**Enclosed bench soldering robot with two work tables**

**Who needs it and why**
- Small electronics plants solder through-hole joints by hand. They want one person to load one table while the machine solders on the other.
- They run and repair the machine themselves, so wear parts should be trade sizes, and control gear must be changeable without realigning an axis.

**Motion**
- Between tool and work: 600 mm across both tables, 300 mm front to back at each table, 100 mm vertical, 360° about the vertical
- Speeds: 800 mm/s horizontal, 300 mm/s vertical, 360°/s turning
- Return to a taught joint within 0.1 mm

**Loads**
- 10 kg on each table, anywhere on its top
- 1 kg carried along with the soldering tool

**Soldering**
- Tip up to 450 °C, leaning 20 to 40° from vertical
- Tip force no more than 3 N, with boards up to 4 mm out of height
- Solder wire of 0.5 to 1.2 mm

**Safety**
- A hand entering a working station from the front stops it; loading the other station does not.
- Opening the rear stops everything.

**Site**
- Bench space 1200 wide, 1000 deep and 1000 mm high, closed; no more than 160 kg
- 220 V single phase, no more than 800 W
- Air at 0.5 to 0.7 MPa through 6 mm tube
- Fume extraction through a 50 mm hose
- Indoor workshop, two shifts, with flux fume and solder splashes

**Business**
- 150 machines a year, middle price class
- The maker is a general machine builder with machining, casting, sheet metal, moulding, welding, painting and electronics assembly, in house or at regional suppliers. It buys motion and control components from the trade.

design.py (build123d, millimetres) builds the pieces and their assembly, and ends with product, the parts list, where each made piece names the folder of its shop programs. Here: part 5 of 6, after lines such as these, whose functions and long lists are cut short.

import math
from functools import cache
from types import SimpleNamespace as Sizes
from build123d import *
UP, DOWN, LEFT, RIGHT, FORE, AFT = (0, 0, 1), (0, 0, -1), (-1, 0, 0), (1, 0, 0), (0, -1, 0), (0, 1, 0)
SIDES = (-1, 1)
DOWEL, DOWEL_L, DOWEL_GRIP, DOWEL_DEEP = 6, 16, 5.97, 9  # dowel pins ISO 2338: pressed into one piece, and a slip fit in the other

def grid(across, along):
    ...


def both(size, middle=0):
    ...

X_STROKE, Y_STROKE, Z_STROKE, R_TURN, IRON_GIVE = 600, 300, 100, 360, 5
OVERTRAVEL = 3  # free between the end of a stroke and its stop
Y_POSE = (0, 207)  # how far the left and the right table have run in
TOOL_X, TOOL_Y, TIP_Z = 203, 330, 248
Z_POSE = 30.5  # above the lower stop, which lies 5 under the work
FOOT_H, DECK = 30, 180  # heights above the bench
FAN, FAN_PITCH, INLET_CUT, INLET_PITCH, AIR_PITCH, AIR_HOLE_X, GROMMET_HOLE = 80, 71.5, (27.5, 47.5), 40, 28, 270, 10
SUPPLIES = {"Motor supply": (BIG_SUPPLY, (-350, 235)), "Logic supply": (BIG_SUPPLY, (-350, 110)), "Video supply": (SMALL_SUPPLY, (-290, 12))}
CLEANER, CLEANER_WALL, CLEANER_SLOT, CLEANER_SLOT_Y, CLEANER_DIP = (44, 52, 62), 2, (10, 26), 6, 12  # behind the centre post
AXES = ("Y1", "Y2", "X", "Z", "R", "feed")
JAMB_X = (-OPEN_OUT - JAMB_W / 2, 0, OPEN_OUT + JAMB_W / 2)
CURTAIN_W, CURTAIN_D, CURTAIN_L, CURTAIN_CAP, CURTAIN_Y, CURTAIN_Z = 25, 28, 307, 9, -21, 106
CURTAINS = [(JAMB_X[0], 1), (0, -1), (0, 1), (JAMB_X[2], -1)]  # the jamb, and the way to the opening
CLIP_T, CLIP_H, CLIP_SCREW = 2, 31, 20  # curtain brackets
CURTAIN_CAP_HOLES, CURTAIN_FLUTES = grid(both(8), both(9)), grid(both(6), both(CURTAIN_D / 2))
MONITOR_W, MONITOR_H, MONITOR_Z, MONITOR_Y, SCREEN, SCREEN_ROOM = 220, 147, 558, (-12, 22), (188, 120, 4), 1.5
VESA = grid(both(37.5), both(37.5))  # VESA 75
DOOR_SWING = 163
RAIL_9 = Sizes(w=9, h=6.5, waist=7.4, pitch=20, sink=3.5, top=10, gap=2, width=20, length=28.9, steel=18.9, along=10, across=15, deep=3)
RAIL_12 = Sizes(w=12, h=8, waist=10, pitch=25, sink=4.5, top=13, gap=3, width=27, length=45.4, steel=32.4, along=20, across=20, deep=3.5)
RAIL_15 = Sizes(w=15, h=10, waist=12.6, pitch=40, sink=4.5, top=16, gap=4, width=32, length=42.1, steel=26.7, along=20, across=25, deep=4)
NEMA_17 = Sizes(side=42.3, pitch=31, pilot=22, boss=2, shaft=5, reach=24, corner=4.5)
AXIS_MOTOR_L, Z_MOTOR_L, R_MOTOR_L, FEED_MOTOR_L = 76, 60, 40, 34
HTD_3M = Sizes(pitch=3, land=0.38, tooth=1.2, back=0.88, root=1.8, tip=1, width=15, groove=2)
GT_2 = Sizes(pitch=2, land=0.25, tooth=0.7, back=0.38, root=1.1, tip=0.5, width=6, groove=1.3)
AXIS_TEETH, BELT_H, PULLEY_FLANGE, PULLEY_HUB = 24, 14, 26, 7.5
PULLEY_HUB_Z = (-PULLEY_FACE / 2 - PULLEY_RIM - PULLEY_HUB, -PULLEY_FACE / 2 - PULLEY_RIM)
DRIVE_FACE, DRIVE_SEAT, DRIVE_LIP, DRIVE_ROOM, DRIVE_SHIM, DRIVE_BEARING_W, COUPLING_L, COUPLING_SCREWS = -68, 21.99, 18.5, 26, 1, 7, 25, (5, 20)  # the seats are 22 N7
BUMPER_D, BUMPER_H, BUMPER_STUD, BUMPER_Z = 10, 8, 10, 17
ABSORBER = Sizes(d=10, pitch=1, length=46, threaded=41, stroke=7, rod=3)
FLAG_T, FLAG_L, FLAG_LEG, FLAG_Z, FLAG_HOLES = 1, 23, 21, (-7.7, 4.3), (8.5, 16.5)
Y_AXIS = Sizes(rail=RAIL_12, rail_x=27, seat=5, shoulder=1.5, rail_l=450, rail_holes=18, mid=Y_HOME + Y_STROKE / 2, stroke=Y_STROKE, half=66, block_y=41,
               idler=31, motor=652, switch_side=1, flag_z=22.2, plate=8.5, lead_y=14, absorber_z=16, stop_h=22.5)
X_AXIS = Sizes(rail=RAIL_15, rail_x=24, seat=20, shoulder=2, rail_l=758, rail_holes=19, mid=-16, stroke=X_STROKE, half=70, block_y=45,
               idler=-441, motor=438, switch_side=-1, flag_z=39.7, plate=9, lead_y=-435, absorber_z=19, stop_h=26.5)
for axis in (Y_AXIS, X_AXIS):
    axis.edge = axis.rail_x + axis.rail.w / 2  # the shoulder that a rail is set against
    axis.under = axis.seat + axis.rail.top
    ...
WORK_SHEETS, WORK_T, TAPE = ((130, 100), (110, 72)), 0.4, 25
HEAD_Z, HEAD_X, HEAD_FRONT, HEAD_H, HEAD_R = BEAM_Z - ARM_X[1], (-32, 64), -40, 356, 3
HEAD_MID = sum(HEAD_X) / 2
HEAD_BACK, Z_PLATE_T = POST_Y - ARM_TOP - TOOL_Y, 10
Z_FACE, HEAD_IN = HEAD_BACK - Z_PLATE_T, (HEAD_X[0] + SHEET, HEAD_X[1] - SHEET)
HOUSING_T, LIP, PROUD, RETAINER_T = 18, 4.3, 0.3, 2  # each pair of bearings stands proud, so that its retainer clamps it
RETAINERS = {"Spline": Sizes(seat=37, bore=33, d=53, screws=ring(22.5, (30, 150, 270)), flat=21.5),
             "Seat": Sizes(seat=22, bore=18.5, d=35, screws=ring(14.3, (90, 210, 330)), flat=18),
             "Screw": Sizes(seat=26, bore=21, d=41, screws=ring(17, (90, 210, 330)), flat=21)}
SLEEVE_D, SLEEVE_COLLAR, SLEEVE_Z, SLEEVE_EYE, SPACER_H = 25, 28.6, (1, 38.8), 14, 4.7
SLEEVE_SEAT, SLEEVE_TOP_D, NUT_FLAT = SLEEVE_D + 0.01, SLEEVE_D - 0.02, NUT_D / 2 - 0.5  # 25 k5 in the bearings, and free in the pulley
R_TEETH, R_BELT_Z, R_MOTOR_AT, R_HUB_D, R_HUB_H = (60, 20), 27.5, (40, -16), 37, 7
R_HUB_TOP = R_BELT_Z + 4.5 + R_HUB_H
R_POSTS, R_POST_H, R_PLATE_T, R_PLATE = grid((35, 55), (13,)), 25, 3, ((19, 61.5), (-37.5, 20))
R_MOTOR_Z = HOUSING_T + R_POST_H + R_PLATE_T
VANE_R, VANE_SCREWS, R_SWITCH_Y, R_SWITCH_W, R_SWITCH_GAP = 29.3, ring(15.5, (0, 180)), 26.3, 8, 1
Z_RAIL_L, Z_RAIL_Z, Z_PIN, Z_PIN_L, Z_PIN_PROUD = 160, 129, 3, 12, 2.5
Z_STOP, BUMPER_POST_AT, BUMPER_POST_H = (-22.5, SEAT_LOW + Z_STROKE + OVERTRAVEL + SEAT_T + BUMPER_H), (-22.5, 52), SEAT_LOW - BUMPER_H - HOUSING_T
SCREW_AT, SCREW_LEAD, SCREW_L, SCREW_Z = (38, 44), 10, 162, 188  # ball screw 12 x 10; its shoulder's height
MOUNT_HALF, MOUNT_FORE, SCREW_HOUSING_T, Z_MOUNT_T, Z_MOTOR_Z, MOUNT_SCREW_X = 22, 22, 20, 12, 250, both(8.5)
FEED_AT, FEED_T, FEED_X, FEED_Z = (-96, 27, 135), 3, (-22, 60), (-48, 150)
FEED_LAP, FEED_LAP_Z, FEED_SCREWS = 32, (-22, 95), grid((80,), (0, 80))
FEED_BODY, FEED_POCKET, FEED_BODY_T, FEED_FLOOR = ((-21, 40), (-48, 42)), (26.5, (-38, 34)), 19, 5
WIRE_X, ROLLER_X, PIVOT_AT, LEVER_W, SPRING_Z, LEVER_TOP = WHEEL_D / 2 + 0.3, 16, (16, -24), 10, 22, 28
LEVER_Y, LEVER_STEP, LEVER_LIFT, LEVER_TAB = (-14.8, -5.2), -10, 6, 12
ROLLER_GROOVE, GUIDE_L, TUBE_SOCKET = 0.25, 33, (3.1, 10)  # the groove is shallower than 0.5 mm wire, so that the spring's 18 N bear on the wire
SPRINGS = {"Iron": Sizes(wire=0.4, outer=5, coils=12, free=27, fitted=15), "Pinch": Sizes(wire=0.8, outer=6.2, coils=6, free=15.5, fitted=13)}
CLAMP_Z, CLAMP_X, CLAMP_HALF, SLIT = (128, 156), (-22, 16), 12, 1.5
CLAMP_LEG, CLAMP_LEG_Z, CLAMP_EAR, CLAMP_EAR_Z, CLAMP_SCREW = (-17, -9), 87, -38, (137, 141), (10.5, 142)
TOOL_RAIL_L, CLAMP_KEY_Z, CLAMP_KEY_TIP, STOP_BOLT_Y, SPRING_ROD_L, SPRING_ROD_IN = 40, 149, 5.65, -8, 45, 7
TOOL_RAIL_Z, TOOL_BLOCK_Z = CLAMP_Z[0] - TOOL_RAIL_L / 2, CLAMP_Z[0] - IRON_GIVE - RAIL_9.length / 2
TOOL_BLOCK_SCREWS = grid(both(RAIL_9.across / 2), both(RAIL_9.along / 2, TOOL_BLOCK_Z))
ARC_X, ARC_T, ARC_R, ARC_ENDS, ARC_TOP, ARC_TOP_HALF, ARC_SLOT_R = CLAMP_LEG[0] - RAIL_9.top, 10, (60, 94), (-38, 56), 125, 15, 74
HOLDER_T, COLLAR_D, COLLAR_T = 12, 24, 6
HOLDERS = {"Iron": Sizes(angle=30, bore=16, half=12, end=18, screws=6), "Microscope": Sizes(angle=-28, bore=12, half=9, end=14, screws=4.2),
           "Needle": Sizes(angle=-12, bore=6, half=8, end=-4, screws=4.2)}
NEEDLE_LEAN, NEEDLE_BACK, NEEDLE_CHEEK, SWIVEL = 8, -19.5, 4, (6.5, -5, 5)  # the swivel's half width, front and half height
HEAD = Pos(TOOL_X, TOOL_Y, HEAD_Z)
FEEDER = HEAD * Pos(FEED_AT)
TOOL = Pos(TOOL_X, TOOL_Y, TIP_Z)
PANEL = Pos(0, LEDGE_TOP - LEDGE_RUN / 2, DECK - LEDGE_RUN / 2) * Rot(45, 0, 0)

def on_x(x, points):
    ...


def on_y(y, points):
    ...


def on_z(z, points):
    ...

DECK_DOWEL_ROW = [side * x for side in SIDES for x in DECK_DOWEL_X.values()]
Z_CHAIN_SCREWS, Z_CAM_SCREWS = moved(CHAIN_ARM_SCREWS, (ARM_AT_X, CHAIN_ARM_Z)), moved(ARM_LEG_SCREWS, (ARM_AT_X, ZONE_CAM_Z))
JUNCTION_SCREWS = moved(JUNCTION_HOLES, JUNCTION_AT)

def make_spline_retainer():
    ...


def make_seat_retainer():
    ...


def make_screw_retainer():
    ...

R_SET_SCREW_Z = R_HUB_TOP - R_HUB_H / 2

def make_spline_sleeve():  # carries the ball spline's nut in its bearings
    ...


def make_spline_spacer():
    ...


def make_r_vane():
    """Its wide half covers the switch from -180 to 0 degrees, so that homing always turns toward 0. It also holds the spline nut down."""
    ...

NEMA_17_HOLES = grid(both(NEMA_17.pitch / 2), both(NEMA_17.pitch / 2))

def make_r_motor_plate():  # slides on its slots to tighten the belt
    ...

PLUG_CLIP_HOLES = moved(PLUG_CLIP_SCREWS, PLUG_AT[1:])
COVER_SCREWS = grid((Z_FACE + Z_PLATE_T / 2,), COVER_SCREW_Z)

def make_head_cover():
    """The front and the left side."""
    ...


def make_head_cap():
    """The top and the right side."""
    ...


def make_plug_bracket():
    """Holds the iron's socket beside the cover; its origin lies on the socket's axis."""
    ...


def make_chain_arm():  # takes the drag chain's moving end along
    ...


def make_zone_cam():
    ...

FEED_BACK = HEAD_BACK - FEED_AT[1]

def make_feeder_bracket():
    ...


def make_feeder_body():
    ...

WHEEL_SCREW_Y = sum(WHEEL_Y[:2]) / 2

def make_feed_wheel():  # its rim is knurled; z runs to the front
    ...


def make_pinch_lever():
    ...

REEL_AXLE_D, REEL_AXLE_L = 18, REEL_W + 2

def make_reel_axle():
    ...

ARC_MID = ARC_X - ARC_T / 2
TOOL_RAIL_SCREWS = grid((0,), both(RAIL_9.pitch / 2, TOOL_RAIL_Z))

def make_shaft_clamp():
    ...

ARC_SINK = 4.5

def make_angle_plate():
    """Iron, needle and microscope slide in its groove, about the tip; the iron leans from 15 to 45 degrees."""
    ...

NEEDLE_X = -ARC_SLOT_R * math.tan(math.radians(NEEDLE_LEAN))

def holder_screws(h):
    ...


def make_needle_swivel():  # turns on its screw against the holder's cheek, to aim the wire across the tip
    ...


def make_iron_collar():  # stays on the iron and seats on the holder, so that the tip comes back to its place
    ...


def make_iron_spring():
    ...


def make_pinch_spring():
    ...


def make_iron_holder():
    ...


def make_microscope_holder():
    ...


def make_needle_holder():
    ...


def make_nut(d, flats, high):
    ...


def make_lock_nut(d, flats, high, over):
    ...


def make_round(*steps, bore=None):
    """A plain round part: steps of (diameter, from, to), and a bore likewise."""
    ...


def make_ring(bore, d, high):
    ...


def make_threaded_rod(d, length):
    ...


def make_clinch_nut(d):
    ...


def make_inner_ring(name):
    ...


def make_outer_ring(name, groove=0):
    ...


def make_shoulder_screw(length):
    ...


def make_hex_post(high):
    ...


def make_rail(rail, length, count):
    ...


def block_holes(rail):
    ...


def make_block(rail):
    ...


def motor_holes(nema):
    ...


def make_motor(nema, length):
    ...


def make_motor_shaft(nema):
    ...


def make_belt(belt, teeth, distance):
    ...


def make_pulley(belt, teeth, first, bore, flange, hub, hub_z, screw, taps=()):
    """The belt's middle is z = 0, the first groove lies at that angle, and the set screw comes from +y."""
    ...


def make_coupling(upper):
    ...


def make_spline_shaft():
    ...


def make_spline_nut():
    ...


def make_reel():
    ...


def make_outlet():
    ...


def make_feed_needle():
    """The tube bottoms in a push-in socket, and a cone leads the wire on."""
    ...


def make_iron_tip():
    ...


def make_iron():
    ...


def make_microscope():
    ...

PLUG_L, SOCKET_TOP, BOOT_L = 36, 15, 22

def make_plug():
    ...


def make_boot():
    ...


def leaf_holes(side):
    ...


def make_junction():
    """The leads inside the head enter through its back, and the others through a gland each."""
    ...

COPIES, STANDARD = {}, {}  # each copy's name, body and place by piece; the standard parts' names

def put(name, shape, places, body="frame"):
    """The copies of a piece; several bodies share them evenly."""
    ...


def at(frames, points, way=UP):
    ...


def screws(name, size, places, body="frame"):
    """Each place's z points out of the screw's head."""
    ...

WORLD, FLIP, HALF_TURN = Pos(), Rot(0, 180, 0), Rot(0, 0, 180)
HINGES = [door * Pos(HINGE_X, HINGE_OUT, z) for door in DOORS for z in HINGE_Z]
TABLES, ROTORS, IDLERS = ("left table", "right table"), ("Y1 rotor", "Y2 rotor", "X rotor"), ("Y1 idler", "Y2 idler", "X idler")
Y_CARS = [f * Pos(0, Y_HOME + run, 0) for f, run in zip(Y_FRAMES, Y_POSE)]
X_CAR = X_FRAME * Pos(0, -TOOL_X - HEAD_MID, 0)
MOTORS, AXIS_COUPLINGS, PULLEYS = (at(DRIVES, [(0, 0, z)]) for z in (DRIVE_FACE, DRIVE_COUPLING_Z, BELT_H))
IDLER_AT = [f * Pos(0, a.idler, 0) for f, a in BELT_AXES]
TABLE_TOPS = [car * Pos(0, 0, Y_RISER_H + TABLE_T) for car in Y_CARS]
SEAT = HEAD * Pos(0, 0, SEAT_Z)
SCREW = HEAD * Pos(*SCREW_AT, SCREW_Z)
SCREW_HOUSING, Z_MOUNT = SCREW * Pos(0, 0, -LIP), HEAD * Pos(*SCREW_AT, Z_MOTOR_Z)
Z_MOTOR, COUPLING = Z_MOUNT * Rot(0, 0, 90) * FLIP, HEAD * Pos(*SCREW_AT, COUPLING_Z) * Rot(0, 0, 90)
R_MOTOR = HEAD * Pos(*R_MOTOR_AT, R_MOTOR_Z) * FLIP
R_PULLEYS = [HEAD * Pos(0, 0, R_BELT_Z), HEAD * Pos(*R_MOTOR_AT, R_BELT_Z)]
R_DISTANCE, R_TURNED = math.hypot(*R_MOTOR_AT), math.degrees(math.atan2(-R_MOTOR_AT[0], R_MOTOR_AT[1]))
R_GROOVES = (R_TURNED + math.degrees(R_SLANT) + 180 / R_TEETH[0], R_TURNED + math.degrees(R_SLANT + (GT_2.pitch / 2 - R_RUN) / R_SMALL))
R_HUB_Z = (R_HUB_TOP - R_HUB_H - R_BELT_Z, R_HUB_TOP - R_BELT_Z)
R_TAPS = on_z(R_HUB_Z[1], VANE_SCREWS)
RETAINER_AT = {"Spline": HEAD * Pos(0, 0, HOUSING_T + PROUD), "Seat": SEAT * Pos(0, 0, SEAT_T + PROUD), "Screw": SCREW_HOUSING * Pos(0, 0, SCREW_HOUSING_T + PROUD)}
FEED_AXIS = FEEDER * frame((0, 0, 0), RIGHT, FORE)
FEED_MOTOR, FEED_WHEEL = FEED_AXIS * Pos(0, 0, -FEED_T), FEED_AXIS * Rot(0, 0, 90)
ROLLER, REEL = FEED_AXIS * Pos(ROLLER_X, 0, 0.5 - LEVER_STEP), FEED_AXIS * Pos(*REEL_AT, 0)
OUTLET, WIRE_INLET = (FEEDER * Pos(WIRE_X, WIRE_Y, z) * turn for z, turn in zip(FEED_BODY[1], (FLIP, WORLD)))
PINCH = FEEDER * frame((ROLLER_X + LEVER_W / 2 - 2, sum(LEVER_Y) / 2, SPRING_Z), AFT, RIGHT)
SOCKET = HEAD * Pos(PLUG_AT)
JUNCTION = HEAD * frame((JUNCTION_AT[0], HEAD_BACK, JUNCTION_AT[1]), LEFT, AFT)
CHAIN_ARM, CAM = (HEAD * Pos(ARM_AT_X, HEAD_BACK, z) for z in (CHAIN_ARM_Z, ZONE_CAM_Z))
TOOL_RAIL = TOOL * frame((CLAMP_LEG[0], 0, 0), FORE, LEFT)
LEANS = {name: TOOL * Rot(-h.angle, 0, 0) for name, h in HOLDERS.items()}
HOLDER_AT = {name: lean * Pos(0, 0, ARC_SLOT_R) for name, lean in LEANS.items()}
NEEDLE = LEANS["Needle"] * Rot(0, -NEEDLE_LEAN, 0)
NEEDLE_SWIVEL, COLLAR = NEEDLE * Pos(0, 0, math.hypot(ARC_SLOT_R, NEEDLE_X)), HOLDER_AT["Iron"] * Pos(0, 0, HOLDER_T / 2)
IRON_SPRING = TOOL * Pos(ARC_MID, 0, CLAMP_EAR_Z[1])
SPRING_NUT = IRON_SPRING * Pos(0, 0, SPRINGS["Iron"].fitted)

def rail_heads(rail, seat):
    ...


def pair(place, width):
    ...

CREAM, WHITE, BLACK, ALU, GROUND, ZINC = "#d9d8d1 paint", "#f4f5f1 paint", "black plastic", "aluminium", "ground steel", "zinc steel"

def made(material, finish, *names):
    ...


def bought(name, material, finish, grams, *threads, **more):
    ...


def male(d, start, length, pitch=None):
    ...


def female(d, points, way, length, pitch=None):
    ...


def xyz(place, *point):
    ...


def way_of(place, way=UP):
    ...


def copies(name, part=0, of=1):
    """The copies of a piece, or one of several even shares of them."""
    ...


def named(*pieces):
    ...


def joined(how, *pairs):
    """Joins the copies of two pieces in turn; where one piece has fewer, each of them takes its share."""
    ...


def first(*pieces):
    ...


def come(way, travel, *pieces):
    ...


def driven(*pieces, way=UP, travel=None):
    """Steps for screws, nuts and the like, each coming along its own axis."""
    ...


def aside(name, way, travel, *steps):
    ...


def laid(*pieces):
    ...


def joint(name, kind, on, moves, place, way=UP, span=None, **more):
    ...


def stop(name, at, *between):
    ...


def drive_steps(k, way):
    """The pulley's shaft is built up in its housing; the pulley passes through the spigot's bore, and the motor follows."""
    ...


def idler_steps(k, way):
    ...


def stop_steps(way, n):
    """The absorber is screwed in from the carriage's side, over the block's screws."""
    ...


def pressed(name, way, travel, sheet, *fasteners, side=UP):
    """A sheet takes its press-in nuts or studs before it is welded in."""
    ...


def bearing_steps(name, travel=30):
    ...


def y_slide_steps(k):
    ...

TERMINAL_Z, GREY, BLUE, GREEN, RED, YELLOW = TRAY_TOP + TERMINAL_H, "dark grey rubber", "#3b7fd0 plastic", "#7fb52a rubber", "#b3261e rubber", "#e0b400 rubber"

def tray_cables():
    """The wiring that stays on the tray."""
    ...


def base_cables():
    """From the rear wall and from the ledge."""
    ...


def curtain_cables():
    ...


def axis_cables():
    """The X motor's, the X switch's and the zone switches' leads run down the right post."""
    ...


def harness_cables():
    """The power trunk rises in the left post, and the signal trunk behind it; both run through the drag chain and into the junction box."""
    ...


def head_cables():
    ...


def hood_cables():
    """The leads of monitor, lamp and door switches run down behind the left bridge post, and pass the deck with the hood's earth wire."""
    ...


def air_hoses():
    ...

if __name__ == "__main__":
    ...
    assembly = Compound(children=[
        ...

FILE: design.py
        *put("Screw outer ring", make_outer_ring("7000"), pair(SCREW, 8), "head"),  # Screw outer ring
        *put("Screw retainer", make_screw_retainer(), [RETAINER_AT["Screw"]], "head"),  # Screw retainer
        *put("Screw lock nut", make_nut(10, 16, 5), [SCREW * Pos(0, 0, 16)], "Z rotor"),  # Screw lock nut
        *put("Coupling", make_coupling(NEMA_17.shaft), [COUPLING], "Z rotor"),  # Coupling
        *screws("Coupling screw", "ISO4026 M4x6", at(COUPLING, [(0, flat + 6, z) for flat, z in zip((3.5, 2), COUPLING_SCREWS)], AFT), "Z rotor"),  # Coupling screw
        *put("Z motor", make_motor(NEMA_17, Z_MOTOR_L), [Z_MOTOR], "head"),  # Z motor
        *put("Z brake", make_round((46, -Z_MOTOR_L - 25, -Z_MOTOR_L)), [Z_MOTOR], "head"),  # Z brake
        *put("Z encoder", make_round((38, -Z_MOTOR_L - 39, -Z_MOTOR_L - 25)), [Z_MOTOR], "head"),  # Z encoder
        *put("Z motor shaft", make_motor_shaft(NEMA_17), [Z_MOTOR], "Z rotor"),  # Z motor shaft
        *screws("Z motor screw", "ISO4762 M3x16", at(Z_MOUNT, on_z(-Z_MOUNT_T, NEMA_17_HOLES), DOWN), "head"),  # Z motor screw
        *put("Spline sleeve", make_spline_sleeve(), [HEAD], "sleeve"),  # Spline sleeve
        *put("Spline nut", make_spline_nut(), [HEAD * Pos(0, 0, R_HUB_TOP)], "sleeve"),  # Spline nut
        *put("Sleeve inner ring", make_inner_ring("6805"), pair(HEAD * Pos(0, 0, LIP), 7), "sleeve"),  # Sleeve inner ring
        *put("Sleeve outer ring", make_outer_ring("6805"), pair(HEAD * Pos(0, 0, LIP), 7), "head"),  # Sleeve outer ring
        *put("Spline retainer", make_spline_retainer(), [RETAINER_AT["Spline"]], "head"),  # Spline retainer
        *put("Spline spacer", make_spline_spacer(), [RETAINER_AT["Spline"]], "sleeve"),  # Spline spacer
        *put("R pulley", make_pulley(GT_2, R_TEETH[0], R_GROOVES[0], SLEEVE_D, 43, R_HUB_D, R_HUB_Z, 4, R_TAPS), R_PULLEYS[:1], "sleeve"),  # R pulley
        *screws("R pulley screw", "ISO4026 M4x8", at(HEAD, [(0, NUT_FLAT + 8, R_SET_SCREW_Z)], AFT), "sleeve"),  # R pulley screw
        *put("R vane", make_r_vane(), [HEAD * Pos(0, 0, R_HUB_TOP)], "sleeve"),  # R vane
        *screws("Vane screw", "ISO7380 M3x6", at(HEAD, on_z(R_HUB_TOP + FLAG_T, VANE_SCREWS)), "sleeve"),  # Vane screw
        *put("Motor post", make_hex_post(R_POST_H), at(HEAD, on_z(HOUSING_T, R_POSTS)), "head"),  # Motor post
        *put("R motor plate", make_r_motor_plate(), [HEAD * Pos(0, 0, HOUSING_T + R_POST_H)], "head"),  # R motor plate
        *screws("Post screw", "ISO7380 M4x8", at(HEAD, on_z(R_MOTOR_Z, R_POSTS)), "head"),  # Post screw
        *put("R motor", make_motor(NEMA_17, R_MOTOR_L), [R_MOTOR], "head"),  # R motor
        *put("R motor shaft", make_motor_shaft(NEMA_17), [R_MOTOR], "R rotor"),  # R motor shaft
        *screws("R motor screw", "ISO7380 M3x6", at(R_MOTOR, on_z(R_PLATE_T, NEMA_17_HOLES)), "head"),  # R motor screw
        *put("R pinion", make_pulley(GT_2, R_TEETH[1], R_GROOVES[1], NEMA_17.shaft, 16, 13, R_HUB_Z, 3), R_PULLEYS[1:], "R rotor"),  # R pinion
        *screws("Pinion screw", "ISO4026 M3x4", at(R_PULLEYS[1], [(0, 6, sum(R_HUB_Z) / 2)], AFT), "R rotor"),  # Pinion screw
        *put("R belt", make_belt(GT_2, R_TEETH, R_DISTANCE), [R_PULLEYS[0] * Pos(0, 0, -GT_2.width / 2) * Rot(0, 0, R_TURNED)], "head"),  # R belt
        *put("Spline shaft", make_spline_shaft(), [SEAT * Pos(0, 0, LIP)], "shaft"),  # Spline shaft
        *put("Shaft inner ring", make_inner_ring("608"), pair(SEAT * Pos(0, 0, LIP), 7), "shaft"),  # Shaft inner ring
        *put("Shaft outer ring", make_outer_ring("608"), pair(SEAT * Pos(0, 0, LIP), 7), "seat"),  # Shaft outer ring
        *put("Seat retainer", make_seat_retainer(), [RETAINER_AT["Seat"]], "seat"),  # Seat retainer
        *screws("Retainer screw", "ISO7380 M3x8", [p for name, r in RETAINERS.items() for p in at(RETAINER_AT[name], on_z(RETAINER_T, r.screws))], ("head", "seat", "head")),  # Retainer screw
        *put("Shaft nut", make_lock_nut(8, 13, 6.8, 9.2), [RETAINER_AT["Seat"]], "shaft"),  # Shaft nut
        *put("Head cover", make_head_cover(), [HEAD], "head"),  # Head cover
        *put("Head cap", make_head_cap(), [HEAD], "head"),  # Head cap
        *screws("Head cover screw", "ISO7380 M3x6", [p for x, side in zip(HEAD_X, SIDES) for p in at(HEAD, on_x(x, COVER_SCREWS), (side, 0, 0))], "head"),  # Head cover screw
        *put("Plug bracket", make_plug_bracket(), [SOCKET], "head"),  # Plug bracket
        *screws("Plug bracket screw", "ISO7380 M3x5", at(HEAD, on_x(HEAD_X[0] - CLIP_T, PLUG_CLIP_HOLES), LEFT), "head"),  # Plug bracket screw
        *put("Plug bracket nut", make_clinch_nut(3), at(HEAD, on_x(HEAD_IN[0], PLUG_CLIP_HOLES), RIGHT), "head"),  # Plug bracket nut
        *put("Iron socket", make_round((15, -2, 0), (12, -10, 8), (10, 8, SOCKET_TOP)), [SOCKET], "head"),  # Iron socket
        *put("Socket boot", make_boot(), [SOCKET * Pos(0, 0, SOCKET_TOP)], "head"),  # Socket boot
        *put("Socket nut", make_nut(12, 14, 3), [SOCKET * Pos(0, 0, CLIP_T)], "head"),  # Socket nut
        *put("Iron plug", make_plug(), [SOCKET], "head"),  # Iron plug
        *put("Plug boot", make_boot(), [SOCKET * Pos(0, 0, -PLUG_L) * FLIP], "head"),  # Plug boot
        *put("Junction box", make_junction(), [JUNCTION], "head"),  # Junction box
        *screws("Junction screw", "ISO7380 M3x8", at(HEAD, on_y(HEAD_BACK + 3, JUNCTION_SCREWS), AFT), "head"),  # Junction screw
        *put("Chain arm", make_chain_arm(), [CHAIN_ARM], "head"),  # Chain arm
        *screws("Chain arm screw", "ISO7380 M4x10", at(HEAD, on_y(HEAD_BACK + CLIP_T, Z_CHAIN_SCREWS), AFT), "head"),  # Chain arm screw
        *put("Zone cam", make_zone_cam(), [CAM], "head"),  # Zone cam
        *screws("Cam screw", "ISO7380 M4x10", at(HEAD, on_y(HEAD_BACK + CLIP_T, Z_CAM_SCREWS), AFT), "head"),  # Cam screw

        *put("Feeder bracket", make_feeder_bracket(), [FEEDER], "head"),  # Feeder bracket
        *screws("Feeder screw", "ISO4762 M4x10", at(FEEDER, on_y(FEED_BACK + FEED_T, FEED_SCREWS), AFT), "head"),  # Feeder screw
        *put("Feeder body", make_feeder_body(), [FEEDER], "head"),  # Feeder body

        *put("Feed motor", make_motor(NEMA_17, FEED_MOTOR_L), [FEED_MOTOR], "head"),  # Feed motor
        *put("Feed motor shaft", make_motor_shaft(NEMA_17), [FEED_WHEEL * Pos(0, 0, -FEED_T)], "feed wheel"),  # Feed motor shaft
        *screws("Feed motor screw", "ISO10642 M3x12", at(FEED_AXIS, on_z(FEED_FLOOR, NEMA_17_HOLES)), "head"),  # Feed motor screw
        *put("Feed wheel", make_feed_wheel(), [FEED_WHEEL], "feed wheel"),  # Feed wheel
        *screws("Wheel screw", "ISO4026 M3x4", at(FEED_WHEEL, [(0, 6, -WHEEL_SCREW_Y)], AFT), "feed wheel"),  # Wheel screw
        *put("Pinch lever", make_pinch_lever(), [FEEDER], "lever"),  # Pinch lever
        *put("Lever pivot", make_shoulder_screw(10), [FEED_AXIS * Pos(*PIVOT_AT, FEED_FLOOR)], "head"),  # Lever pivot
        *put("Roller shim", make_ring(5, 8, 0.5), [ROLLER * Pos(0, 0, -0.5)], "lever"),  # Roller shim
        *put("Roller inner ring", make_inner_ring("625"), [ROLLER], "lever"),  # Roller inner ring
        *put("Roller", make_outer_ring("625", groove=ROLLER_GROOVE), [ROLLER], "roller"),  # Roller
        *screws("Roller screw", "ISO4762 M5x10", [ROLLER * Pos(0, 0, 5)], "lever"),  # Roller screw
        *put("Pinch spring", make_pinch_spring(), [PINCH], "head"),  # Pinch spring
        *screws("Pinch adjuster", "ISO4026 M8x8", [PINCH * Pos(0, 0, SPRINGS["Pinch"].fitted + 8)], "head"),  # Pinch adjuster
        *put("Wire guide", make_outlet(), [OUTLET, WIRE_INLET], "head"),  # Wire guide
        *put("Reel axle", make_reel_axle(), [REEL], "head"),  # Reel axle
        *put("Solder reel", make_reel(), [REEL * Pos(0, 0, 1)], "reel"),  # Solder reel
        *put("Reel washer", make_ring(6.4, 24, 1.6), [REEL * Pos(0, 0, REEL_AXLE_L)], "head"),  # Reel washer
        *screws("Reel screw", "ISO7380 M6x12", [REEL * Pos(0, 0, -FEED_T) * FLIP, REEL * Pos(0, 0, REEL_AXLE_L + 1.6)], "head"),  # Reel screw

        *put("Shaft clamp", make_shaft_clamp(), [TOOL], "shaft"),  # Shaft clamp
        *screws("Clamp screw", "ISO4762 M4x20", at(TOOL, on_y(-CLAMP_HALF, [CLAMP_SCREW]), FORE), "shaft"),  # Clamp screw
        *screws("Key screw", "ISO4026 M3x6", at(TOOL, [(0, CLAMP_KEY_TIP + 6, CLAMP_KEY_Z)], AFT), "shaft"),  # Key screw
        *put("Tool rail", make_rail(RAIL_9, TOOL_RAIL_L, 2), [TOOL_RAIL * Pos(0, TOOL_RAIL_Z, 0)], "shaft"),  # Tool rail
        *screws("Tool rail screw", "ISO4762 M3x8", at(TOOL_RAIL, on_z(rail_heads(RAIL_9, 0), TOOL_RAIL_SCREWS)), "shaft"),  # Tool rail screw
        *put("Tool block", make_block(RAIL_9), [TOOL_RAIL * Pos(0, TOOL_BLOCK_Z, 0)], "iron"),  # Tool block
        *put("Angle plate", make_angle_plate(), [TOOL], "iron"),  # Angle plate
        *screws("Tool block screw", "ISO4762 M3x8", at(TOOL, on_x(ARC_X - ARC_T + ARC_SINK, TOOL_BLOCK_SCREWS), LEFT), "iron"),  # Tool block screw
        *put("Stop bolt", make_shoulder_screw(CLAMP_EAR_Z[1] - ARC_TOP), [TOOL * Pos(ARC_MID, STOP_BOLT_Y, ARC_TOP)], "iron"),  # Stop bolt
        *put("Spring rod", make_threaded_rod(3, SPRING_ROD_L), [TOOL * Pos(ARC_MID, 0, ARC_TOP - SPRING_ROD_IN + SPRING_ROD_L)], "iron"),  # Spring rod
        *put("Iron spring", make_iron_spring(), [IRON_SPRING], "shaft"),  # Iron spring
        *put("Spring nut", make_lock_nut(3, 5.5, 2.4, 4), [SPRING_NUT], "iron"),  # Spring nut
        *put("Iron holder", make_iron_holder(), [HOLDER_AT["Iron"]], "iron"),  # Iron holder
        *put("Microscope holder", make_microscope_holder(), [HOLDER_AT["Microscope"]], "iron"),  # Microscope holder
        *put("Needle holder", make_needle_holder(), [HOLDER_AT["Needle"]], "iron"),  # Needle holder
        *screws("Holder screw", "ISO4762 M4x16", [p for name, h in HOLDERS.items() for p in at(HOLDER_AT[name], on_x(ARC_X - ARC_T, holder_screws(h)), LEFT)], "iron"),  # Holder screw
        *screws("Iron clamp screw", "ISO4762 M3x20", at(HOLDER_AT["Iron"], [(HOLDERS["Iron"].end - 4.5, -HOLDERS["Iron"].half, 0)], FORE), "iron"),  # Iron clamp screw
        *screws("Microscope clamp screw", "ISO4762 M3x16", at(HOLDER_AT["Microscope"], [(HOLDERS["Microscope"].end - 4.5, -HOLDERS["Microscope"].half, 0)], FORE), "iron"),  # Microscope clamp screw
        *put("Needle swivel", make_needle_swivel(), [NEEDLE_SWIVEL], "iron"),  # Needle swivel
        *screws("Swivel screw", "ISO4762 M4x8", at(HOLDER_AT["Needle"], [(NEEDLE_X, HOLDERS["Needle"].half + NEEDLE_CHEEK, 0)], AFT), "iron"),  # Swivel screw
        *screws("Needle screw", "ISO4026 M3x4", at(NEEDLE_SWIVEL, [(HOLDERS["Needle"].bore / 2 + 4, 0, 0)], RIGHT), "iron"),  # Needle screw
        *put("Iron collar", make_iron_collar(), [COLLAR], "iron"),  # Iron collar
        *screws("Collar screw", "ISO4026 M3x4", at(COLLAR, [(COLLAR_D / 2, 0, COLLAR_T / 2)], RIGHT), "iron"),  # Collar screw
        *put("Soldering iron", make_iron(), [LEANS["Iron"]], "iron"),  # Soldering iron
        *put("Iron tip", make_iron_tip(), [LEANS["Iron"]], "iron"),  # Iron tip
        *put("Microscope", make_microscope(), [LEANS["Microscope"]], "iron"),  # Microscope
        *put("Feed needle", make_feed_needle(), [NEEDLE], "iron"),  # Feed needle
    ])


    RAIL = "profile rail and carriage miniature"
    AXIS_MOTOR = "NEMA stepper motor 23, 56 x 76, D shaft 8, 1.9 N m, 3 A"
    Z_DRIVE = "NEMA stepper motor 17, 42 x 60, D shaft 5, 0.65 N m, 2 A, with 24 V 4 W power-off brake and 1000-line encoder"
    R_DRIVE, FEED_DRIVE = "NEMA stepper motor 17, 42 x 40, D shaft 5, 0.42 N m, 1.7 A", "NEMA stepper motor 17, 42 x 34, D shaft 5, 0.26 N m, 1.3 A"
    BUTTON, CURTAIN = "panel push button 16 mm, {}, lit 24 V", "safety light curtain bar, type 4, 24 V 2 W, two monitored OSSD outputs, 307 long"
    MUSHROOM, VIDEO, HINGE = "emergency stop button 22 mm, twist release, 2 NC", "video monitor 9 inch 12 V 6 W, VESA 75", "surface hinge 50 x 48, tapped M5"
    IRON, BALL_SCREW, SPLINE = "robot soldering iron 24 V 150 W, rated for 450 C, with thermocouple, thermal fuse and earthed tip", "ball screw and nut 12 x 10, thread 162 long", "ball spline 12 with nut"
    Y_GUIDE, X_GUIDE, Z_GUIDE, TOOL_GUIDE = (f"{RAIL} 12, long, {Y_AXIS.rail_l} long, two carriages", f"{RAIL} 15, standard, {X_AXIS.rail_l} long, two carriages",
                                             f"{RAIL} 12, long, 160 long", f"{RAIL} 9, standard, 40 long")
    PAIR_7000, V_ROLLER = "angular contact bearing 7000, 10 x 26 x 8", "grooved roller bearing 625, 5 x 16 x 5"
    DAMPER, HEATER = "miniature shock absorber M10 x 1, stroke 7, 6 J", "soldering iron temperature controller 24 V, 8 A output, with display and keys"
    CLEANER_BOX = "air-jet tip cleaner with 1.2 nozzle, slotted lid, lift-out liner with brass wool, and outlet filters"
    POWER_SOCKET, POWER_PLUG = (f"circular power {half} M12, L-coded, 4 pins and earth, 16 A a pin, with boot" for half in ("socket", "plug"))
    M3_IN_17 = female(3, motor_holes(NEMA_17), DOWN, 4.5)
    SLIDES = {**{name: both(Y_STROKE / 2 + OVERTRAVEL, Y_STROKE / 2 - run) for name, run in zip(AXES, Y_POSE)}, "X": both(X_STROKE / 2 + OVERTRAVEL, -X_AXIS.mid - TOOL_X - HEAD_MID)}
    Z_RANGE = (-Z_POSE, Z_STROKE + OVERTRAVEL - Z_POSE)
    Z_TOUCH, Z_DIP, PRESS = round(xyz(TABLE_TOPS[0])[2] + WORK_T + 0.3 - TIP_Z, 1), DECK + CLEANER[2] - CLEANER_DIP - TIP_Z, 2
    BELT_TURN = 360 / (AXIS_TEETH * HTD_3M.pitch)  # degrees of a pulley to each mm
    BELTS = ("Y belt-1", "Y belt-2", "X belt-1")
    DOOR_NAMES = ("left door", "right door")
    EARTH_SET = ("Earth lug", "Toothed washer", "Earth nut")
    TO_PANEL = way_of(PANEL)

    def solder(feed):
        """The tip touches, presses on by part of its give while the wire is fed, and is eased off."""
        return [{"move": {"Z": Z_TOUCH}, "seconds": 0.3}, {"move": {"Z": Z_TOUCH - PRESS, "give": PRESS, "feed": feed}, "seconds": 0.3}, {"move": {"Z": Z_TOUCH, "give": 0}, "seconds": 0.1}]

    product = {
        "name": "Enclosed twin-table soldering robot",
        "yearly": 150,
        "pieces": {
            **made("steel DC01", CREAM, "Base floor", "Base side", "Ledge", "Hood front", "Left hood side", "Right hood side", "Hood back", "Door", "Monitor bracket", "Jamb foot", "Tray"),
            **made("mild steel S235", CREAM, "Cross tube", "Leg", "Runner", "Front jamb", "Header rail", "Corner post", "Rear sill", "Side rail", "Door rail", "Door jamb"),
            **made("steel DC01", WHITE, "Head cover", "Head cap", "Plug bracket", "Feeder bracket"),
            **made("steel DC01", "#8a8d86 paint", "Port cap", "Hose flange"),
            **made("mild steel S235", "#8a8d86 paint", "Hose spigot"),
            **made("steel DC01", "#5b5853 paint", "Curtain bracket"),
            **made("steel DC01", ZINC, "Chain shelf", "Chain arm", "Zone cam", "Home flag", "R vane", "R motor plate", "Spline retainer", "Seat retainer", "Screw retainer"),
            **made("acrylic", "#4449a8 plastic", "Side window"),
            **made("acrylic", "#4a62ae plastic", "Door window"),
            **made("aluminium 6063-T6", ALU, "Y body", "Y cover", "Bridge post", "Beam", "Beam cover"),
            **made("aluminium 6061-T6", ALU, "Centre plate", "Left station plate", "Right station plate", "Left side plate", "Right side plate", "Table", "Y end cap", "Y carriage",
                   "Y back jaw", "Belt jaw", "Idler", "Idler slide", "Stop block", "Beam end block", "X carriage", "X back jaw", "Z plate", "Spline housing", "Lifting seat", "Screw housing", "Z motor mount",
                   "Feeder body", "Pinch lever", "Reel axle", "Shaft clamp", "Angle plate", "Iron holder", "Microscope holder", "Needle holder", "Needle swivel", "Iron collar",
                   "Drive housing", "Y stop block", "X stop block"),
            **made("stainless steel 303", "stainless steel", "Idler axle", "Spline sleeve", "Spline spacer", "Feed wheel"),
            **made("hardened shaft steel", GROUND, "Pulley shaft"),
            **made("stainless steel 304", "stainless steel", "Iron spring", "Pinch spring", "Seat shim"),
            **made("FR4", "green plastic", "Controller board"),
            **{name: {"bought": size, **({} if size.startswith(("ISO4762", "ISO4026")) else {"finish": "stainless steel"})} for name, size in STANDARD.items()},
            **{name: {"bought": size} for name, size in {
                "Board standoff": "STANDOFF M3x8", "Earth stud": "STUD M4x10", "Earth nut": "ISO4032 M4", "Fan nut": "ISO4032 M4", "Foot nut": "ISO4035 M12",
                **dict.fromkeys(("Side window stud", "Door window stud", "Lamp stud"), "STUD M3x10"), **dict.fromkeys(("Side window nut", "Door window nut", "Lamp nut", "Spring nut"), "ISO10511 M3"),
                **dict.fromkeys(("Inlet nut", "Port nut", "Plug bracket nut"), "CLINCH M3"), **dict.fromkeys(("Curtain nut", "Tray nut", "Chain nut"), "CLINCH M4"),
                **dict.fromkeys(("Deck dowel", "Slide dowel", "Post dowel", "Beam dowel"), f"ISO2338 {DOWEL}x{DOWEL_L}"), "Jack pin": "ISO2338 6x20", "Z rail pin": f"ISO2338 {Z_PIN}x{Z_PIN_L}",
                "Spring rod": f"ROD M3x{SPRING_ROD_L}", "Drive inner ring": "BEARING 608", "Drive outer ring": "BEARING 608",
                "Idler washer": "ISO7089 M4", "Screw lock nut": "ISO4035 M10x1", "Shaft nut": "ISO7040 M8", "Idler inner ring": "BEARING 688", "Idler outer ring": "BEARING 688",
                "Sleeve inner ring": "BEARING 6805", "Sleeve outer ring": "BEARING 6805", "Shaft inner ring": "BEARING 608", "Shaft outer ring": "BEARING 608"}.items()},
            "Diamond pin": bought("diamond locating pin DIN 6321 C, 6 g6 x 7, shank 4 n6 x 6", "hardened steel", GROUND, 1.5),
            "Foot": bought("levelling foot 50, M12 x 30", "steel", BLACK, 140, male(12, -8, 30)),
            "Green button": bought(BUTTON.format("green"), "brass", "chrome", 12, male(16, -15, 15, 1)),
            "Green cap": bought(BUTTON.format("green"), "PC", "#8fe6b4 plastic", 0.5),
            "Red button": bought(BUTTON.format("red"), "brass", "chrome", 12, male(16, -15, 15, 1)),
            "Red cap": bought(BUTTON.format("red"), "PC", "#d8506c plastic", 0.5),
            "Panel nut": bought("panel nut M16 x 1", "brass", "chrome", 1.8, female(16, [(0, 0, 0)], UP, 3, 1)),
            "Emergency stop": bought(MUSHROOM, "PA6", BLACK, 25, male(22, -16, 16, 1.5)),
            "Stop mushroom": bought(MUSHROOM, "PC", "#b8232f plastic", 12),
            "Stop nut": bought("panel nut M22 x 1.5", "PA6", BLACK, 1.1, female(22, [(0, 0, 0)], UP, 6, 1.5)),
            "Mains inlet": bought("IEC C14 mains inlet 250 V 10 A with two-pole switch and fuse T5A", "PA6", BLACK, 32),
            "Pendant socket": bought("circular socket GX16, 5 pins, RS232 for the teach pendant", "zinc", "chrome", 12, male(16, -10, 10, 1)),
            "Earth lug": bought("ring terminal M4, 1.5 mm2", "copper", "tin", 1.2),
            "Toothed washer": bought("toothed lock washer DIN 6797 A4.3", "spring steel", ZINC, 0.14),
            "Grommet": bought("push-in rubber grommet for a 10 mm hole, bore 7, 1.5 mm panel", "rubber", "black rubber", 0.5),
            "Fan": bought("fan 80 x 25, 24 V 2 W", "PBT", BLACK, 80),
            "Air regulator": bought("filter regulator G1/4, 0.5 to 0.7 MPa, with gauge", "zinc", "dark grey paint", 250, female(4, on_y(0, grid(both(AIR_PITCH / 2), (0,))), AFT, 9)),
            "Tip cleaner": bought(CLEANER_BOX, "aluminium", ALU, 85),
            "Cleaner lid": bought(CLEANER_BOX, "aluminium", ALU, 11),
            "Seam sealant": bought("neutral-curing silicone sealant, for 250 C", "silicone", GREY, 13),
            **{name: bought(f"enclosed switching power supply 230 V to {rating}", "aluminium", ALU, grams, female(case.thread, on_z(0, case.holes), UP, case.deep))
               for (name, (case, _)), rating, grams in zip(SUPPLIES.items(), ("48 V 350 W", "24 V 350 W", "12 V 25 W"), (760, 760, 170))},
            "Stepper driver": bought("stepper driver 20 to 50 V, 4.2 A peak, with encoder input, safe torque off and a potential-free brake contact", "aluminium", "black paint", 280),
            "Safety relay": bought("programmable safety relay 24 V 4 W, PL e, 8 two-channel inputs, 5 safe outputs of 0.5 A, manual reset", "PA6", "#e0b400 plastic", 300),
            "Contactor": bought("contactor with 3 poles and mirror contact, 9 A at 230 V AC, 20 A at 24 V DC, coil 24 V 3 W with suppressor", "PA6", "grey plastic", 220),
            "Motor fuse block": bought("covered fuse block 60 V DC with six fuses T4A", "PA6", "grey plastic", 90),
            "Logic fuse block": bought("covered fuse block 60 V DC with five fuses T1A, one T2A and one T8A", "PA6", "grey plastic", 95),
            "Heater controller": bought(HEATER, "aluminium", "dark grey paint", 270),
            "Heater display": bought(HEATER, "PC", "#5a1216 plastic", 0.8),
            "Terminal rail": bought("terminal strip 300 V 15 A with partitions and cover", "PA6", "grey plastic", 110),
            "Air valve": bought("solenoid valve 2/2, 24 V 3 W, for 6 mm tube", "aluminium", ALU, 120),
            **dict.fromkeys(("Door knob", "Tray knob"), bought("knob 26, M5", "bakelite", BLACK, 11, female(5, [(0, 0, 0)], UP, 9))),
            "Wall leaf": bought(HINGE, "zinc", CREAM, 60, female(5, leaf_holes(1), AFT, 7)),
            "Door leaf": bought(HINGE, "zinc", CREAM, 48, female(5, leaf_holes(-1), AFT, 7)),
            "Door catch": bought("magnetic catch 40 N with coded two-channel door switch 24 V", "PA6", "white plastic", 20),
            "Monitor": bought(VIDEO, "ABS", "#17181c plastic", 800, female(4, on_y(MONITOR_Y[1], VESA), FORE, 8)),
            "Screen": bought(VIDEO, "glass", "#e2e1e8 plastic", 110),
            "Work lamp": bought("LED light bar 24 V 12 W, 640 long, with slotted feet", "PC", "white plastic", 300),
            "Curtain bar": bought(CURTAIN, "aluminium", "#a88f2c paint", 260),
            "Curtain optics": bought(CURTAIN, "PC", BLACK, 25, female(3, on_z(0, CURTAIN_CAP_HOLES), UP, 7), female(3, on_z(CURTAIN_L, CURTAIN_CAP_HOLES), DOWN, 7), male(12, -10, 10, 1)),
            "Curtain plug": bought("circular plug M12, 5 pins", "PA6", BLACK, 8, female(12, [(0, 0, -4)], DOWN, 6.5, 1)),
            "Axis motor": bought(AXIS_MOTOR, "laminated steel", "black paint", 1040),
            "Axis motor shaft": bought(AXIS_MOTOR, "stainless steel 303", GROUND, 12),
            "Axis pulley": bought("timing pulley HTD 3M, 24 teeth, 15 mm belt, bore 8", "aluminium", ALU, 18, female(4, [(0, 8, sum(PULLEY_HUB_Z) / 2)], FORE, 4)),
            "Axis coupling": bought("flexible shaft coupling 20 x 25, bores 8 and 8, 3 N m", "aluminium", ALU, 14, *(female(4, [(0, 10, z)], FORE, 6) for z in COUPLING_SCREWS)),
            "Drive shim": bought("shim ring 8 x 12 x 1", "steel", "steel", 0.5),
            "Drive spacer": bought("spacer sleeve 8.1 x 12 x 15", "steel", "steel", 7),
            "Shock absorber": bought(DAMPER, "steel", "blackened steel", 20, male(ABSORBER.d, -ABSORBER.threaded, ABSORBER.threaded, ABSORBER.pitch)),
            "Absorber rod": bought(DAMPER, "stainless steel", "chrome", 0.6),
            "Drag chain": bought("drag chain 15 x 30, bend radius 65, 32 links of 25, with its moving end", "PA6", BLACK, 130),
            "Chain end": bought("fixed end bracket for drag chain 15 x 30, with tie teeth", "PA6", BLACK, 11),
            "Y belt": bought("timing belt HTD 3M, 15 wide, steel cords, cut to 1314", "rubber", "black rubber", 47),
            "X belt": bought("timing belt HTD 3M, 15 wide, steel cords, cut to 1830", "rubber", "black rubber", 66),
            "R belt": bought("timing belt GT2, 6 wide, closed, 170 long", "rubber", "black rubber", 1.3),
            "Home switch": bought("slotted optical switch 24 V, 5 mm gap, NPN output", "PC", BLACK, 3),
            "R switch": bought("inductive proximity switch 24 V, 2 mm range, NPN output", "PC", BLACK, 4),
            "Wire sensor": bought("optical wire sensor 24 V with ceramic eyes, for wire of 0.5 to 1.2, NPN output", "PC", BLACK, 5),
            "Zone switch": bought("inductive safety switch 24 V, 4 mm range, two monitored OSSD outputs", "PA6", "#e0b400 plastic", 12),
            "Bumper": bought("rubber buffer 10 x 8 with stud M4 x 10", "rubber", "black rubber", 2, male(4, -BUMPER_STUD, BUMPER_STUD)),
            **{f"{name} rail": bought(guide, "bearing steel", GROUND, grams) for name, guide, grams in (("Y", Y_GUIDE, 293), ("X", X_GUIDE, 800), ("Z", Z_GUIDE, 104), ("Tool", TOOL_GUIDE, 15))},
            **{f"{name} block": bought(guide, "bearing steel", GROUND, grams, female(3, block_holes(size), DOWN, size.deep))
               for name, guide, size, grams in (("Y", Y_GUIDE, RAIL_12, 54), ("X", X_GUIDE, RAIL_15, 59), ("Z", Z_GUIDE, RAIL_12, 54), ("Tool", TOOL_GUIDE, RAIL_9, 16))},
            "Left work sheet": bought("test sheet 130 x 100", "card", "white paint", 4, prop=True),
            "Right work sheet": bought("test sheet 110 x 72", "card", "white paint", 2.5, prop=True),
            "Tape": bought("masking tape", "paper", "#f1eee2 paint", 0.3, prop=True),
            "Ball screw": bought(BALL_SCREW, "bearing steel", GROUND, 160, male(10, 16, 7, 1)),
            "Ball nut": bought(BALL_SCREW, "bearing steel", GROUND, 137),
            "Screw inner ring": bought(PAIR_7000, "bearing steel", GROUND, 7),
            "Screw outer ring": bought(PAIR_7000, "bearing steel", GROUND, 13),
            "Coupling": bought("flexible shaft coupling 20 x 25, bores 8 and 5", "aluminium", ALU, 15, *(female(4, [(0, 10, z)], FORE, wall) for z, wall in zip(COUPLING_SCREWS, (6, 7.5)))),
            "Z motor": bought(Z_DRIVE, "laminated steel", "black paint", 480, M3_IN_17),
            "Z brake": bought(Z_DRIVE, "steel", "blackened steel", 220),
            "Z encoder": bought(Z_DRIVE, "PC", BLACK, 20),
            "Z motor shaft": bought(Z_DRIVE, "stainless steel 303", GROUND, 5),
            "R motor": bought(R_DRIVE, "laminated steel", "black paint", 276, M3_IN_17),
            "R motor shaft": bought(R_DRIVE, "stainless steel 303", GROUND, 5),
            "Feed motor": bought(FEED_DRIVE, "laminated steel", "black paint", 220, M3_IN_17),
            "Feed motor shaft": bought(FEED_DRIVE, "stainless steel 303", GROUND, 5),
            "Spline shaft": bought(SPLINE, "bearing steel", "chrome", 196, male(8, 14, 11)),
            "Spline nut": bought(SPLINE, "bearing steel", GROUND, 58),
            "R pulley": bought("timing pulley GT2, 60 teeth, 6 mm belt, bore 25, two M3 in its hub", "aluminium", ALU, 26,
                               female(4, [(0, R_HUB_D / 2, sum(R_HUB_Z) / 2)], FORE, (R_HUB_D - SLEEVE_D) / 2), female(3, R_TAPS, DOWN, 6)),
            "R pinion": bought("toothed pinion for GT2 belt, 20 teeth, bore 5, hub 13", "aluminium", ALU, 4.5, female(3, [(0, 6.5, sum(R_HUB_Z) / 2)], FORE, 4)),
            **{name: bought(f"hexagon standoff M4 x {high}, male and female", "brass", "nickel", grams, male(4, -8, 8), female(4, [(0, 0, high)], DOWN, 11))
               for name, high, grams in (("Motor post", R_POST_H, 9), ("Bumper post", BUMPER_POST_H, 7))},
            "Iron socket": bought(POWER_SOCKET, "zinc", "chrome", 9, male(12, -10, 8, 1), male(12, 0, 8, 1)),
            "Socket nut": bought("panel nut M12 x 1", "brass", "chrome", 1.3, female(12, [(0, 0, 0)], UP, 3, 1)),
            "Iron plug": bought(POWER_PLUG, "zinc", "chrome", 12, female(12, [(0, 0, -4)], DOWN, 6.5, 1)),
            "Socket boot": bought(POWER_SOCKET, "rubber", "black rubber", 0.8),
            "Plug boot": bought(POWER_PLUG, "rubber", "black rubber", 0.8),
            "Junction box": bought("junction box 90 x 80 x 55 with 48 terminals and cable glands M20, M16 and four M12", "PA6", "grey plastic", 260),
            "Lever pivot": bought("shoulder screw 4 x 10, M3", "steel", "blackened steel", 2, male(3, -4.5, 4.5)),
            "Stop bolt": bought("shoulder screw 4 x 16, M3", "steel", "stainless steel", 2.7, male(3, -4.5, 4.5)),
            "Roller shim": bought("shim ring 5 x 8 x 0.5", "steel", "steel", 0.12),
            "Roller inner ring": bought(V_ROLLER, "bearing steel", GROUND, 1.4),
            "Roller": bought(V_ROLLER, "bearing steel", GROUND, 3.6),
            "Wire guide": bought("solder wire guide M5 with nozzle, push-in end for 3 mm tube", "brass", "white plastic", 5, male(5, -6, 6)),
            "Solder reel": bought("reel of solder wire 1 mm, 250 g", "tin", "#b9bcc0 paint", 260),
            "Reel washer": bought("large washer 6.4 x 24", "steel", ZINC, 5.2),
            "Soldering iron": bought(IRON, "phenolic", "#2b2b2e plastic", 55),
            "Iron tip": bought(IRON, "copper", "blackened steel", 18),
            "Microscope": bought("pen microscope camera 12 V 1 W, with ring light and screw-on guard glass", "aluminium", ALU, 36),
            "Feed needle": bought("solder feed needle, bore 1.5, with shank 6 and push-in socket for 3 mm tube", "stainless steel", "stainless steel", 12)},
        "bodies": {body: [c.name for some in COPIES.values() for c in some if c.body == body] for body in dict.fromkeys(c.body for some in COPIES.values() for c in some)},
        "joins": [
            *joined("weld", ("Base floor", "Base side"), ("Ledge", "Base side"), ("Ledge", "Base floor"), ("Leg", "Base floor"),
                    ("Leg", copies("Cross tube") * 2), *((f"Runner-{k + 1}", copies("Leg", k, 2)[:2]) for k in range(2)), *(("Cross tube", side) for side in named("Base side")),
                    *((wall, side) for wall in ("Hood front", "Hood back") for side in ("Left hood side", "Right hood side")), ("Hood front", "Hood back"),
                    ("Jamb foot", "Front jamb"), *(("Header rail", piece) for piece in ("Front jamb", "Hood front", "Left hood side", "Right hood side")),
                    ("Front jamb", "Hood front"), ("Monitor bracket", "Hood front"), *((bar, "Hood back") for bar in ("Corner post", "Rear sill", "Door rail", "Door jamb")),
                    ("Side rail-1", "Left hood side"), ("Side rail-2", "Right hood side"), ("Head cap", "Head cover"), ("Hose spigot", "Hose flange")),
            *joined("press", ("Tray nut", "Base floor"), ("Earth stud", copies("Base floor") * 3 + copies("Left hood side") + copies("Tray")), ("Inlet nut", "Base floor"), ("Board standoff", "Tray"),
                    ("Side window stud", copies("Left hood side") + copies("Right hood side")), ("Door window stud", "Door"), ("Lamp stud", "Hood front"), ("Port nut", "Hood back"),
                    ("Curtain nut", [COPIES["Front jamb"][JAMB_X.index(x)] for x, _ in CURTAINS]), ("Plug bracket nut", "Head cover"), ("Chain nut", copies("Chain shelf") + copies("Chain arm")),
                    ("Deck dowel", copies("Cross tube")[::2] * len(DECK_DOWEL_ROW)), ("Slide dowel", copies("Left station plate") + copies("Right station plate")),
                    ("Post dowel", "Bridge post"), ("Beam dowel", "Beam end block"), ("Diamond pin", "Beam end block"), ("Z rail pin", "Z plate"), ("Drive outer ring", "Drive housing"),
                    ("Jack pin", copies("Left station plate") + copies("Right station plate") + copies("Beam")), ("Idler outer ring", "Idler"), ("Sleeve inner ring", "Spline sleeve")),
            *joined("glue", ("Seam sealant", "Centre plate"), ("Tape", "Table"), ("Tape", copies("Left work sheet") + copies("Right work sheet"))),
            *joined("clamp", ("Shaft clamp", "Spline shaft"), ("Iron holder", "Soldering iron"), ("Microscope holder", "Microscope"))],
        "joints": [
            *(joint(name, "slide", "frame", body, place, way, SLIDES[name]) for name, body, place, way in zip(SLIDES, (*TABLES, "head"), (*Y_CARS, X_CAR), (AFT, AFT, FORE))),
            joint("Z", "slide", "head", "seat", SEAT, UP, Z_RANGE, after={"give": IRON_GIVE}),  # over the work, the iron's slide takes the last of it
            joint("R", "hinge", "seat", "shaft", SEAT, UP, both(R_TURN / 2)),
            joint("feed", "hinge", "head", "feed wheel", FEED_AXIS),
            *(joint(body, "hinge", "frame", body, place) for body, place in zip(ROTORS + IDLERS, PULLEYS + IDLER_AT)),
            joint("Z rotor", "hinge", "head", "Z rotor", SCREW),
            joint("sleeve", "hinge", "head", "sleeve", HEAD),
            joint("R rotor", "hinge", "head", "R rotor", R_PULLEYS[1]),
            joint("give", "slide", "shaft", "iron", TOOL_RAIL * Pos(0, TOOL_BLOCK_Z, 0), AFT, (0, IRON_GIVE)),
            joint("pinch", "hinge", "head", "lever", FEED_AXIS * Pos(*PIVOT_AT, 10), DOWN, (0, LEVER_LIFT)),
            joint("roller", "hinge", "lever", "roller", ROLLER),
            joint("reel", "hinge", "head", "reel", REEL),
            # A shut door is held by its magnetic catch, and an open one by hand alone
            *(joint(name, "hinge", "frame", name, place, DOWN, (0, DOOR_SWING), holds_by="hand") for name, place in zip(DOOR_NAMES, HINGES[::2]))],
        "stops": [
            *(stop(name, end, f"Absorber rod-{2 * k + n + 1}", carriage) for k, (name, carriage) in enumerate(zip(SLIDES, named("Y carriage", "X carriage")))
              for n, end in enumerate(SLIDES[name][::-1 if name == "X" else 1])),
            stop("Z", Z_RANGE[0], "Bumper-2", "Lifting seat-1"), stop("Z", Z_RANGE[1], "Bumper-1", "Lifting seat-1"),
            stop("give", 0, "Stop bolt-1", "Shaft clamp-1"), stop("give", IRON_GIVE, "Tool block-1", "Shaft clamp-1"),
            stop("pinch", 0, "Roller-1", "Feed wheel-1"), stop("pinch", LEVER_LIFT, "Pinch lever-1", "Feeder body-1"),
            *(s for k, name in enumerate(DOOR_NAMES)
              for s in (stop(name, 0, f"Door-{k + 1}", f"Door catch-{k + 1}"), stop(name, DOOR_SWING, f"Door leaf-{2 * k + 1}", f"Wall leaf-{2 * k + 1}")))],
        "couples": [
            *({"follows": rotor, "drive": name, "ratio": BELT_TURN * (-1 if name == "X" else 1), "between": [f"Axis pulley-{k + 1}", f"Belt jaw-{k + 1}"], "belt": BELTS[k]}
              for k, (name, rotor) in enumerate(zip(SLIDES, ROTORS))),
            *({"follows": idler, "drive": rotor, "between": [f"Idler-{k + 1}", f"Axis pulley-{k + 1}"], "belt": BELTS[k]} for k, (idler, rotor) in enumerate(zip(IDLERS, ROTORS))),
            {"follows": "Z rotor", "drive": "Z", "ratio": -360 / SCREW_LEAD, "between": ["Ball screw-1", "Ball nut-1"], "unit": True},
            {"follows": "sleeve", "drive": "R", "ratio": 1, "between": ["Spline nut-1", "Spline shaft-1"]},
            {"follows": "R rotor", "drive": "sleeve", "between": ["R pinion-1", "R pulley-1"], "belt": "R belt-1"},
            {"follows": "roller", "drive": "feed", "between": ["Roller-1", "Feed wheel-1"], "friction": True}],
        "springs": [
            {"copy": "Iron spring-1", "from": ["shaft", xyz(IRON_SPRING)], "to": ["iron", xyz(SPRING_NUT)]},
            {"copy": "Pinch spring-1", "from": ["lever", xyz(PINCH)], "to": ["head", xyz(PINCH, 0, 0, SPRINGS["Pinch"].fitted)]}],
        # Half of a stepper's holding torque counts as rated; R is rated by its belt's steady pull of 26 N.
        "drives": [
            *({"joint": name, "by": [f"Axis motor-{k + 1}", f"Axis motor shaft-{k + 1}"], "rated": 82, "peak": 165, "speed": 800} for k, name in enumerate(SLIDES)),
            {"joint": "Z", "by": ["Z motor-1", "Z motor shaft-1"], "rated": 180, "peak": 360, "speed": 300, "brake": True},
            {"joint": "R", "by": ["R motor-1", "R motor shaft-1"], "rated": 0.5, "peak": 1.2, "speed": 360},
            {"joint": "feed", "by": ["Feed motor-1", "Feed motor shaft-1"], "rated": 0.13, "peak": 0.26, "speed": 360}],
        "tools": [{"on": "Iron tip-1", "at": xyz(TOOL), "payload_kg": 1}, *({"on": table, "at": xyz(top), "payload_kg": 10} for table, top in zip(named("Table"), TABLE_TOPS))],
        "carries": [{"on": [table], "newtons": 100} for table in named("Table")],
        # Mains 220 V, 3.6 A: inlet with switch and fuse T5A, terminal rail 1, and from there the logic and video supplies and, through both contactors, the motor supply.
        # Earth: the inlet, the hood and rail 1 each have a stud in the base. From rail 1 one wire goes to the tray's stud, and one by rail 2, the power trunk and the plug to the iron's tip.
        # The deck's plates are bonded by their screws, whose seats are left bare.
        # 48 V, 7.3 A: motor supply, motor fuse block (T4A each), and a red lead to each of the six drivers. No contact lies in it: the supply starts softly at each reset.
        # 24 V, 14.6 A: logic supply, logic fuse block, and from there board 0.5 A, fan 0.1 A and lamp 0.5 A (T1A each), safety relay with its sensors and coils 0.9 A (T2A),
        # and through both contactors heater controller 6.3 A (T8A) and Z brake 0.17 A (T1A), which driver 4's potential-free contact switches.
        # 12 V, 2.1 A: video supply, logic fuse block (T1A), terminal rail 2, and from there monitor 0.5 A and microscope 0.1 A.
        # Drivers 1 to 3 feed the Y1, Y2 and X motors (3 A) by their own leads; X's runs up the right post. The board gives each driver step, direction and enable.
        # Drivers 4 to 6 feed the Z (2 A), R (1.7 A) and feed (1.3 A) motors, and the heater controller the iron: with the brake by rail 2, the 11 mm trunk and the junction box.
        # The 8 mm trunk brings the Z encoder to driver 4, the thermocouple to the heater controller, the video to the monitor, and Z home, R home and the wire sensor to the board's head port.
        # Y1, Y2 and X home, the six buttons, the air valve and the pendant each have a port on the board. The tip's temperature is set and read at the tray's front.
        # Ports of one series and pin count have one pin-out, so that no lead fits a port with another supply.
        # The emergency stop, the door switches, both curtains and both zone switches go to the safety relay on two channels each. It works the drivers' safe torque off (Y1, Y2,
        # and the head's four together) and both contactors, whose mirror contacts it checks. The second red button resets it, and the axes are then homed.
        # The board is told of every stop at once and brakes the axes; the relay's outputs for Y1 and Y2 drop 0.15 s later, and its others 0.25 s later.
        # The stop button or a door takes off all torque and drops the contactors: motor supply and heater are cut, and the brake closes.
        # A broken curtain always takes the torque off its own table. It stops everything else too, unless the other side's zone switch shows that the tool is over the other station.
        # The openings end where the curtains' beams do. The board keeps the side on which R last stood, for a homing from the very end of its range.
        # Ties on adhesive mounts hold the leads to the hood, the posts and the tray, and are not drawn
        "cables": [*tray_cables(), *base_cables(), *curtain_cables(), *axis_cables(), *harness_cables(), *head_cables(), *hood_cables(), *air_hoses()],

        "order": [
            first("Base floor"), come(AFT, 12, COPIES["Earth stud"][:3], "Tray nut"), come(FORE, 12, "Inlet nut"),
            come(UP, 20, "Leg"), come(UP, 20, "Runner"), come(UP, 50, "Cross tube"), come(FORE, 30, "Ledge"),
            come(LEFT, 10, "Base side-1"), come(RIGHT, 10, "Base side-2"), come(UP, 20, "Deck dowel"),
            *(step for k in range(6) for step in aside(f"foot {k + 1}", DOWN, 35, first(copies("Foot", k, 6)), come(UP, 30, copies("Foot nut", k, 6)))),
            *(come(FORE, 20, COPIES[name][:3]) for name in EARTH_SET), come(FORE, 60, "Fan"), come(AFT, 30, "Mains inlet", "Pendant socket", "Air regulator", "Grommet-1"),
            *driven("Inlet screw", "Fan screw"), {"put": named("Fan nut", "Regulator screw"), "path": [[0, -100, 0], [0, 0, 160]]},
            *(come(TO_PANEL, 35, *unit) for unit in zip(named("Green button", "Red button"), named("Green cap", "Red cap"))), come(TO_PANEL, 50, "Emergency stop", "Stop mushroom"),
            *driven("Panel nut", travel=55), *driven("Stop nut", travel=72),
            come(UP, 20, "Centre plate"), *y_slide_steps(0), *y_slide_steps(1),
            *(step for k, side in enumerate(("Left", "Right"))
              for step in aside(f"{side} post", UP, 25, first(copies("Bridge post", k, 2)), come(DOWN, 10, copies("Post dowel", 2 * k, 4)), come(UP, 10, copies("Post dowel", 2 * k + 1, 4)),
                                come(DOWN, 10, f"{side} side plate"), *driven(copies("Post bolt", k, 2)))),
            *driven("Deck screw"), {"put": named("Seam sealant"), "in_place": "poured"}, come(UP, 10, "Tip cleaner", "Cleaner lid"), *driven("Cleaner screw"),
            *aside("bridge", UP, 20, first("Beam"), come(FORE, 20, "X rail"), *driven("X rail screw"), come(RIGHT, 700, "X block"),
                   *stop_steps(FORE, 4), *stop_steps(FORE, 5), come(FORE, 20, "Home switch-3"), *driven(copies("Switch screw", 2, 6)), *drive_steps(2, AFT), *idler_steps(2, FORE), laid("X belt"),
                   *aside("X carriage", FORE, 45, first("X carriage"), come(AFT, 5, "X back jaw"), come(AFT, 20, "Belt jaw-3"), *driven("X jaw screw"),
                          come(RIGHT, 5, "Home flag-3"), *driven(copies("Flag screw", 2, 4))), *driven("X block screw"),
                   *(step for k, (out, back) in enumerate(((LEFT, RIGHT), (RIGHT, LEFT)))
                     for step in aside(f"end block {k + 1}", out, 10, first(copies("Beam end block", k, 2)), come(back, 10, copies("Beam dowel", k, 2), copies("Diamond pin", k, 2)))), *driven("Beam bolt"),
                   come(FORE, 20, "Beam cover"), *driven("Beam cover screw"), *pressed("shelf", AFT, 10, "Chain shelf", copies("Chain nut", 0, 2)), *driven("Shelf screw"),
                   come(UP, 10, "Chain end"), *driven(copies("Chain screw", 0, 2))),
            *driven("Long end bolt", "Short end bolt"),
            *aside("head", FORE, 30, first("Z plate"), come(FORE, 12, "Z rail pin"), come(FORE, 10, "Z rail"), *driven("Z rail screw"), come(DOWN, 90, "Z block"),
                   *aside("Z stop", FORE, 30, first("Stop block"), come(DOWN, 12, "Bumper-1")), *driven("Stop screw"), come(FORE, 10, "Home switch-4"), *driven(copies("Switch screw", 3, 6)), come(FORE, 5, "Seat shim"),
                   *aside("seat", FORE, 60, first("Lifting seat"), come(DOWN, 160, "Ball screw", "Ball nut"), *driven("Ball nut screw"), come(UP, 5, "Home flag-4"), *driven(copies("Flag screw", 3, 4))),
                   *driven("Z block screw"), *bearing_steps("Shaft"), come(UP, 10, "Seat retainer"),
                   *aside("screw bearing", UP, 45, first("Screw housing"), *bearing_steps("Screw"), come(UP, 5, "Screw retainer"), *driven(copies("Retainer screw", 2, 3))),
                   *driven(copies("Housing screw", 1, 2)), come(UP, 25, "Screw lock nut"), come(UP, 15, "Coupling"),
                   *aside("Z drive", UP, 30, first("Z motor mount"), come(UP, 30, "Z motor", "Z brake", "Z encoder", "Z motor shaft"), *driven("Z motor screw")), *driven("Mount screw", "Coupling screw"),
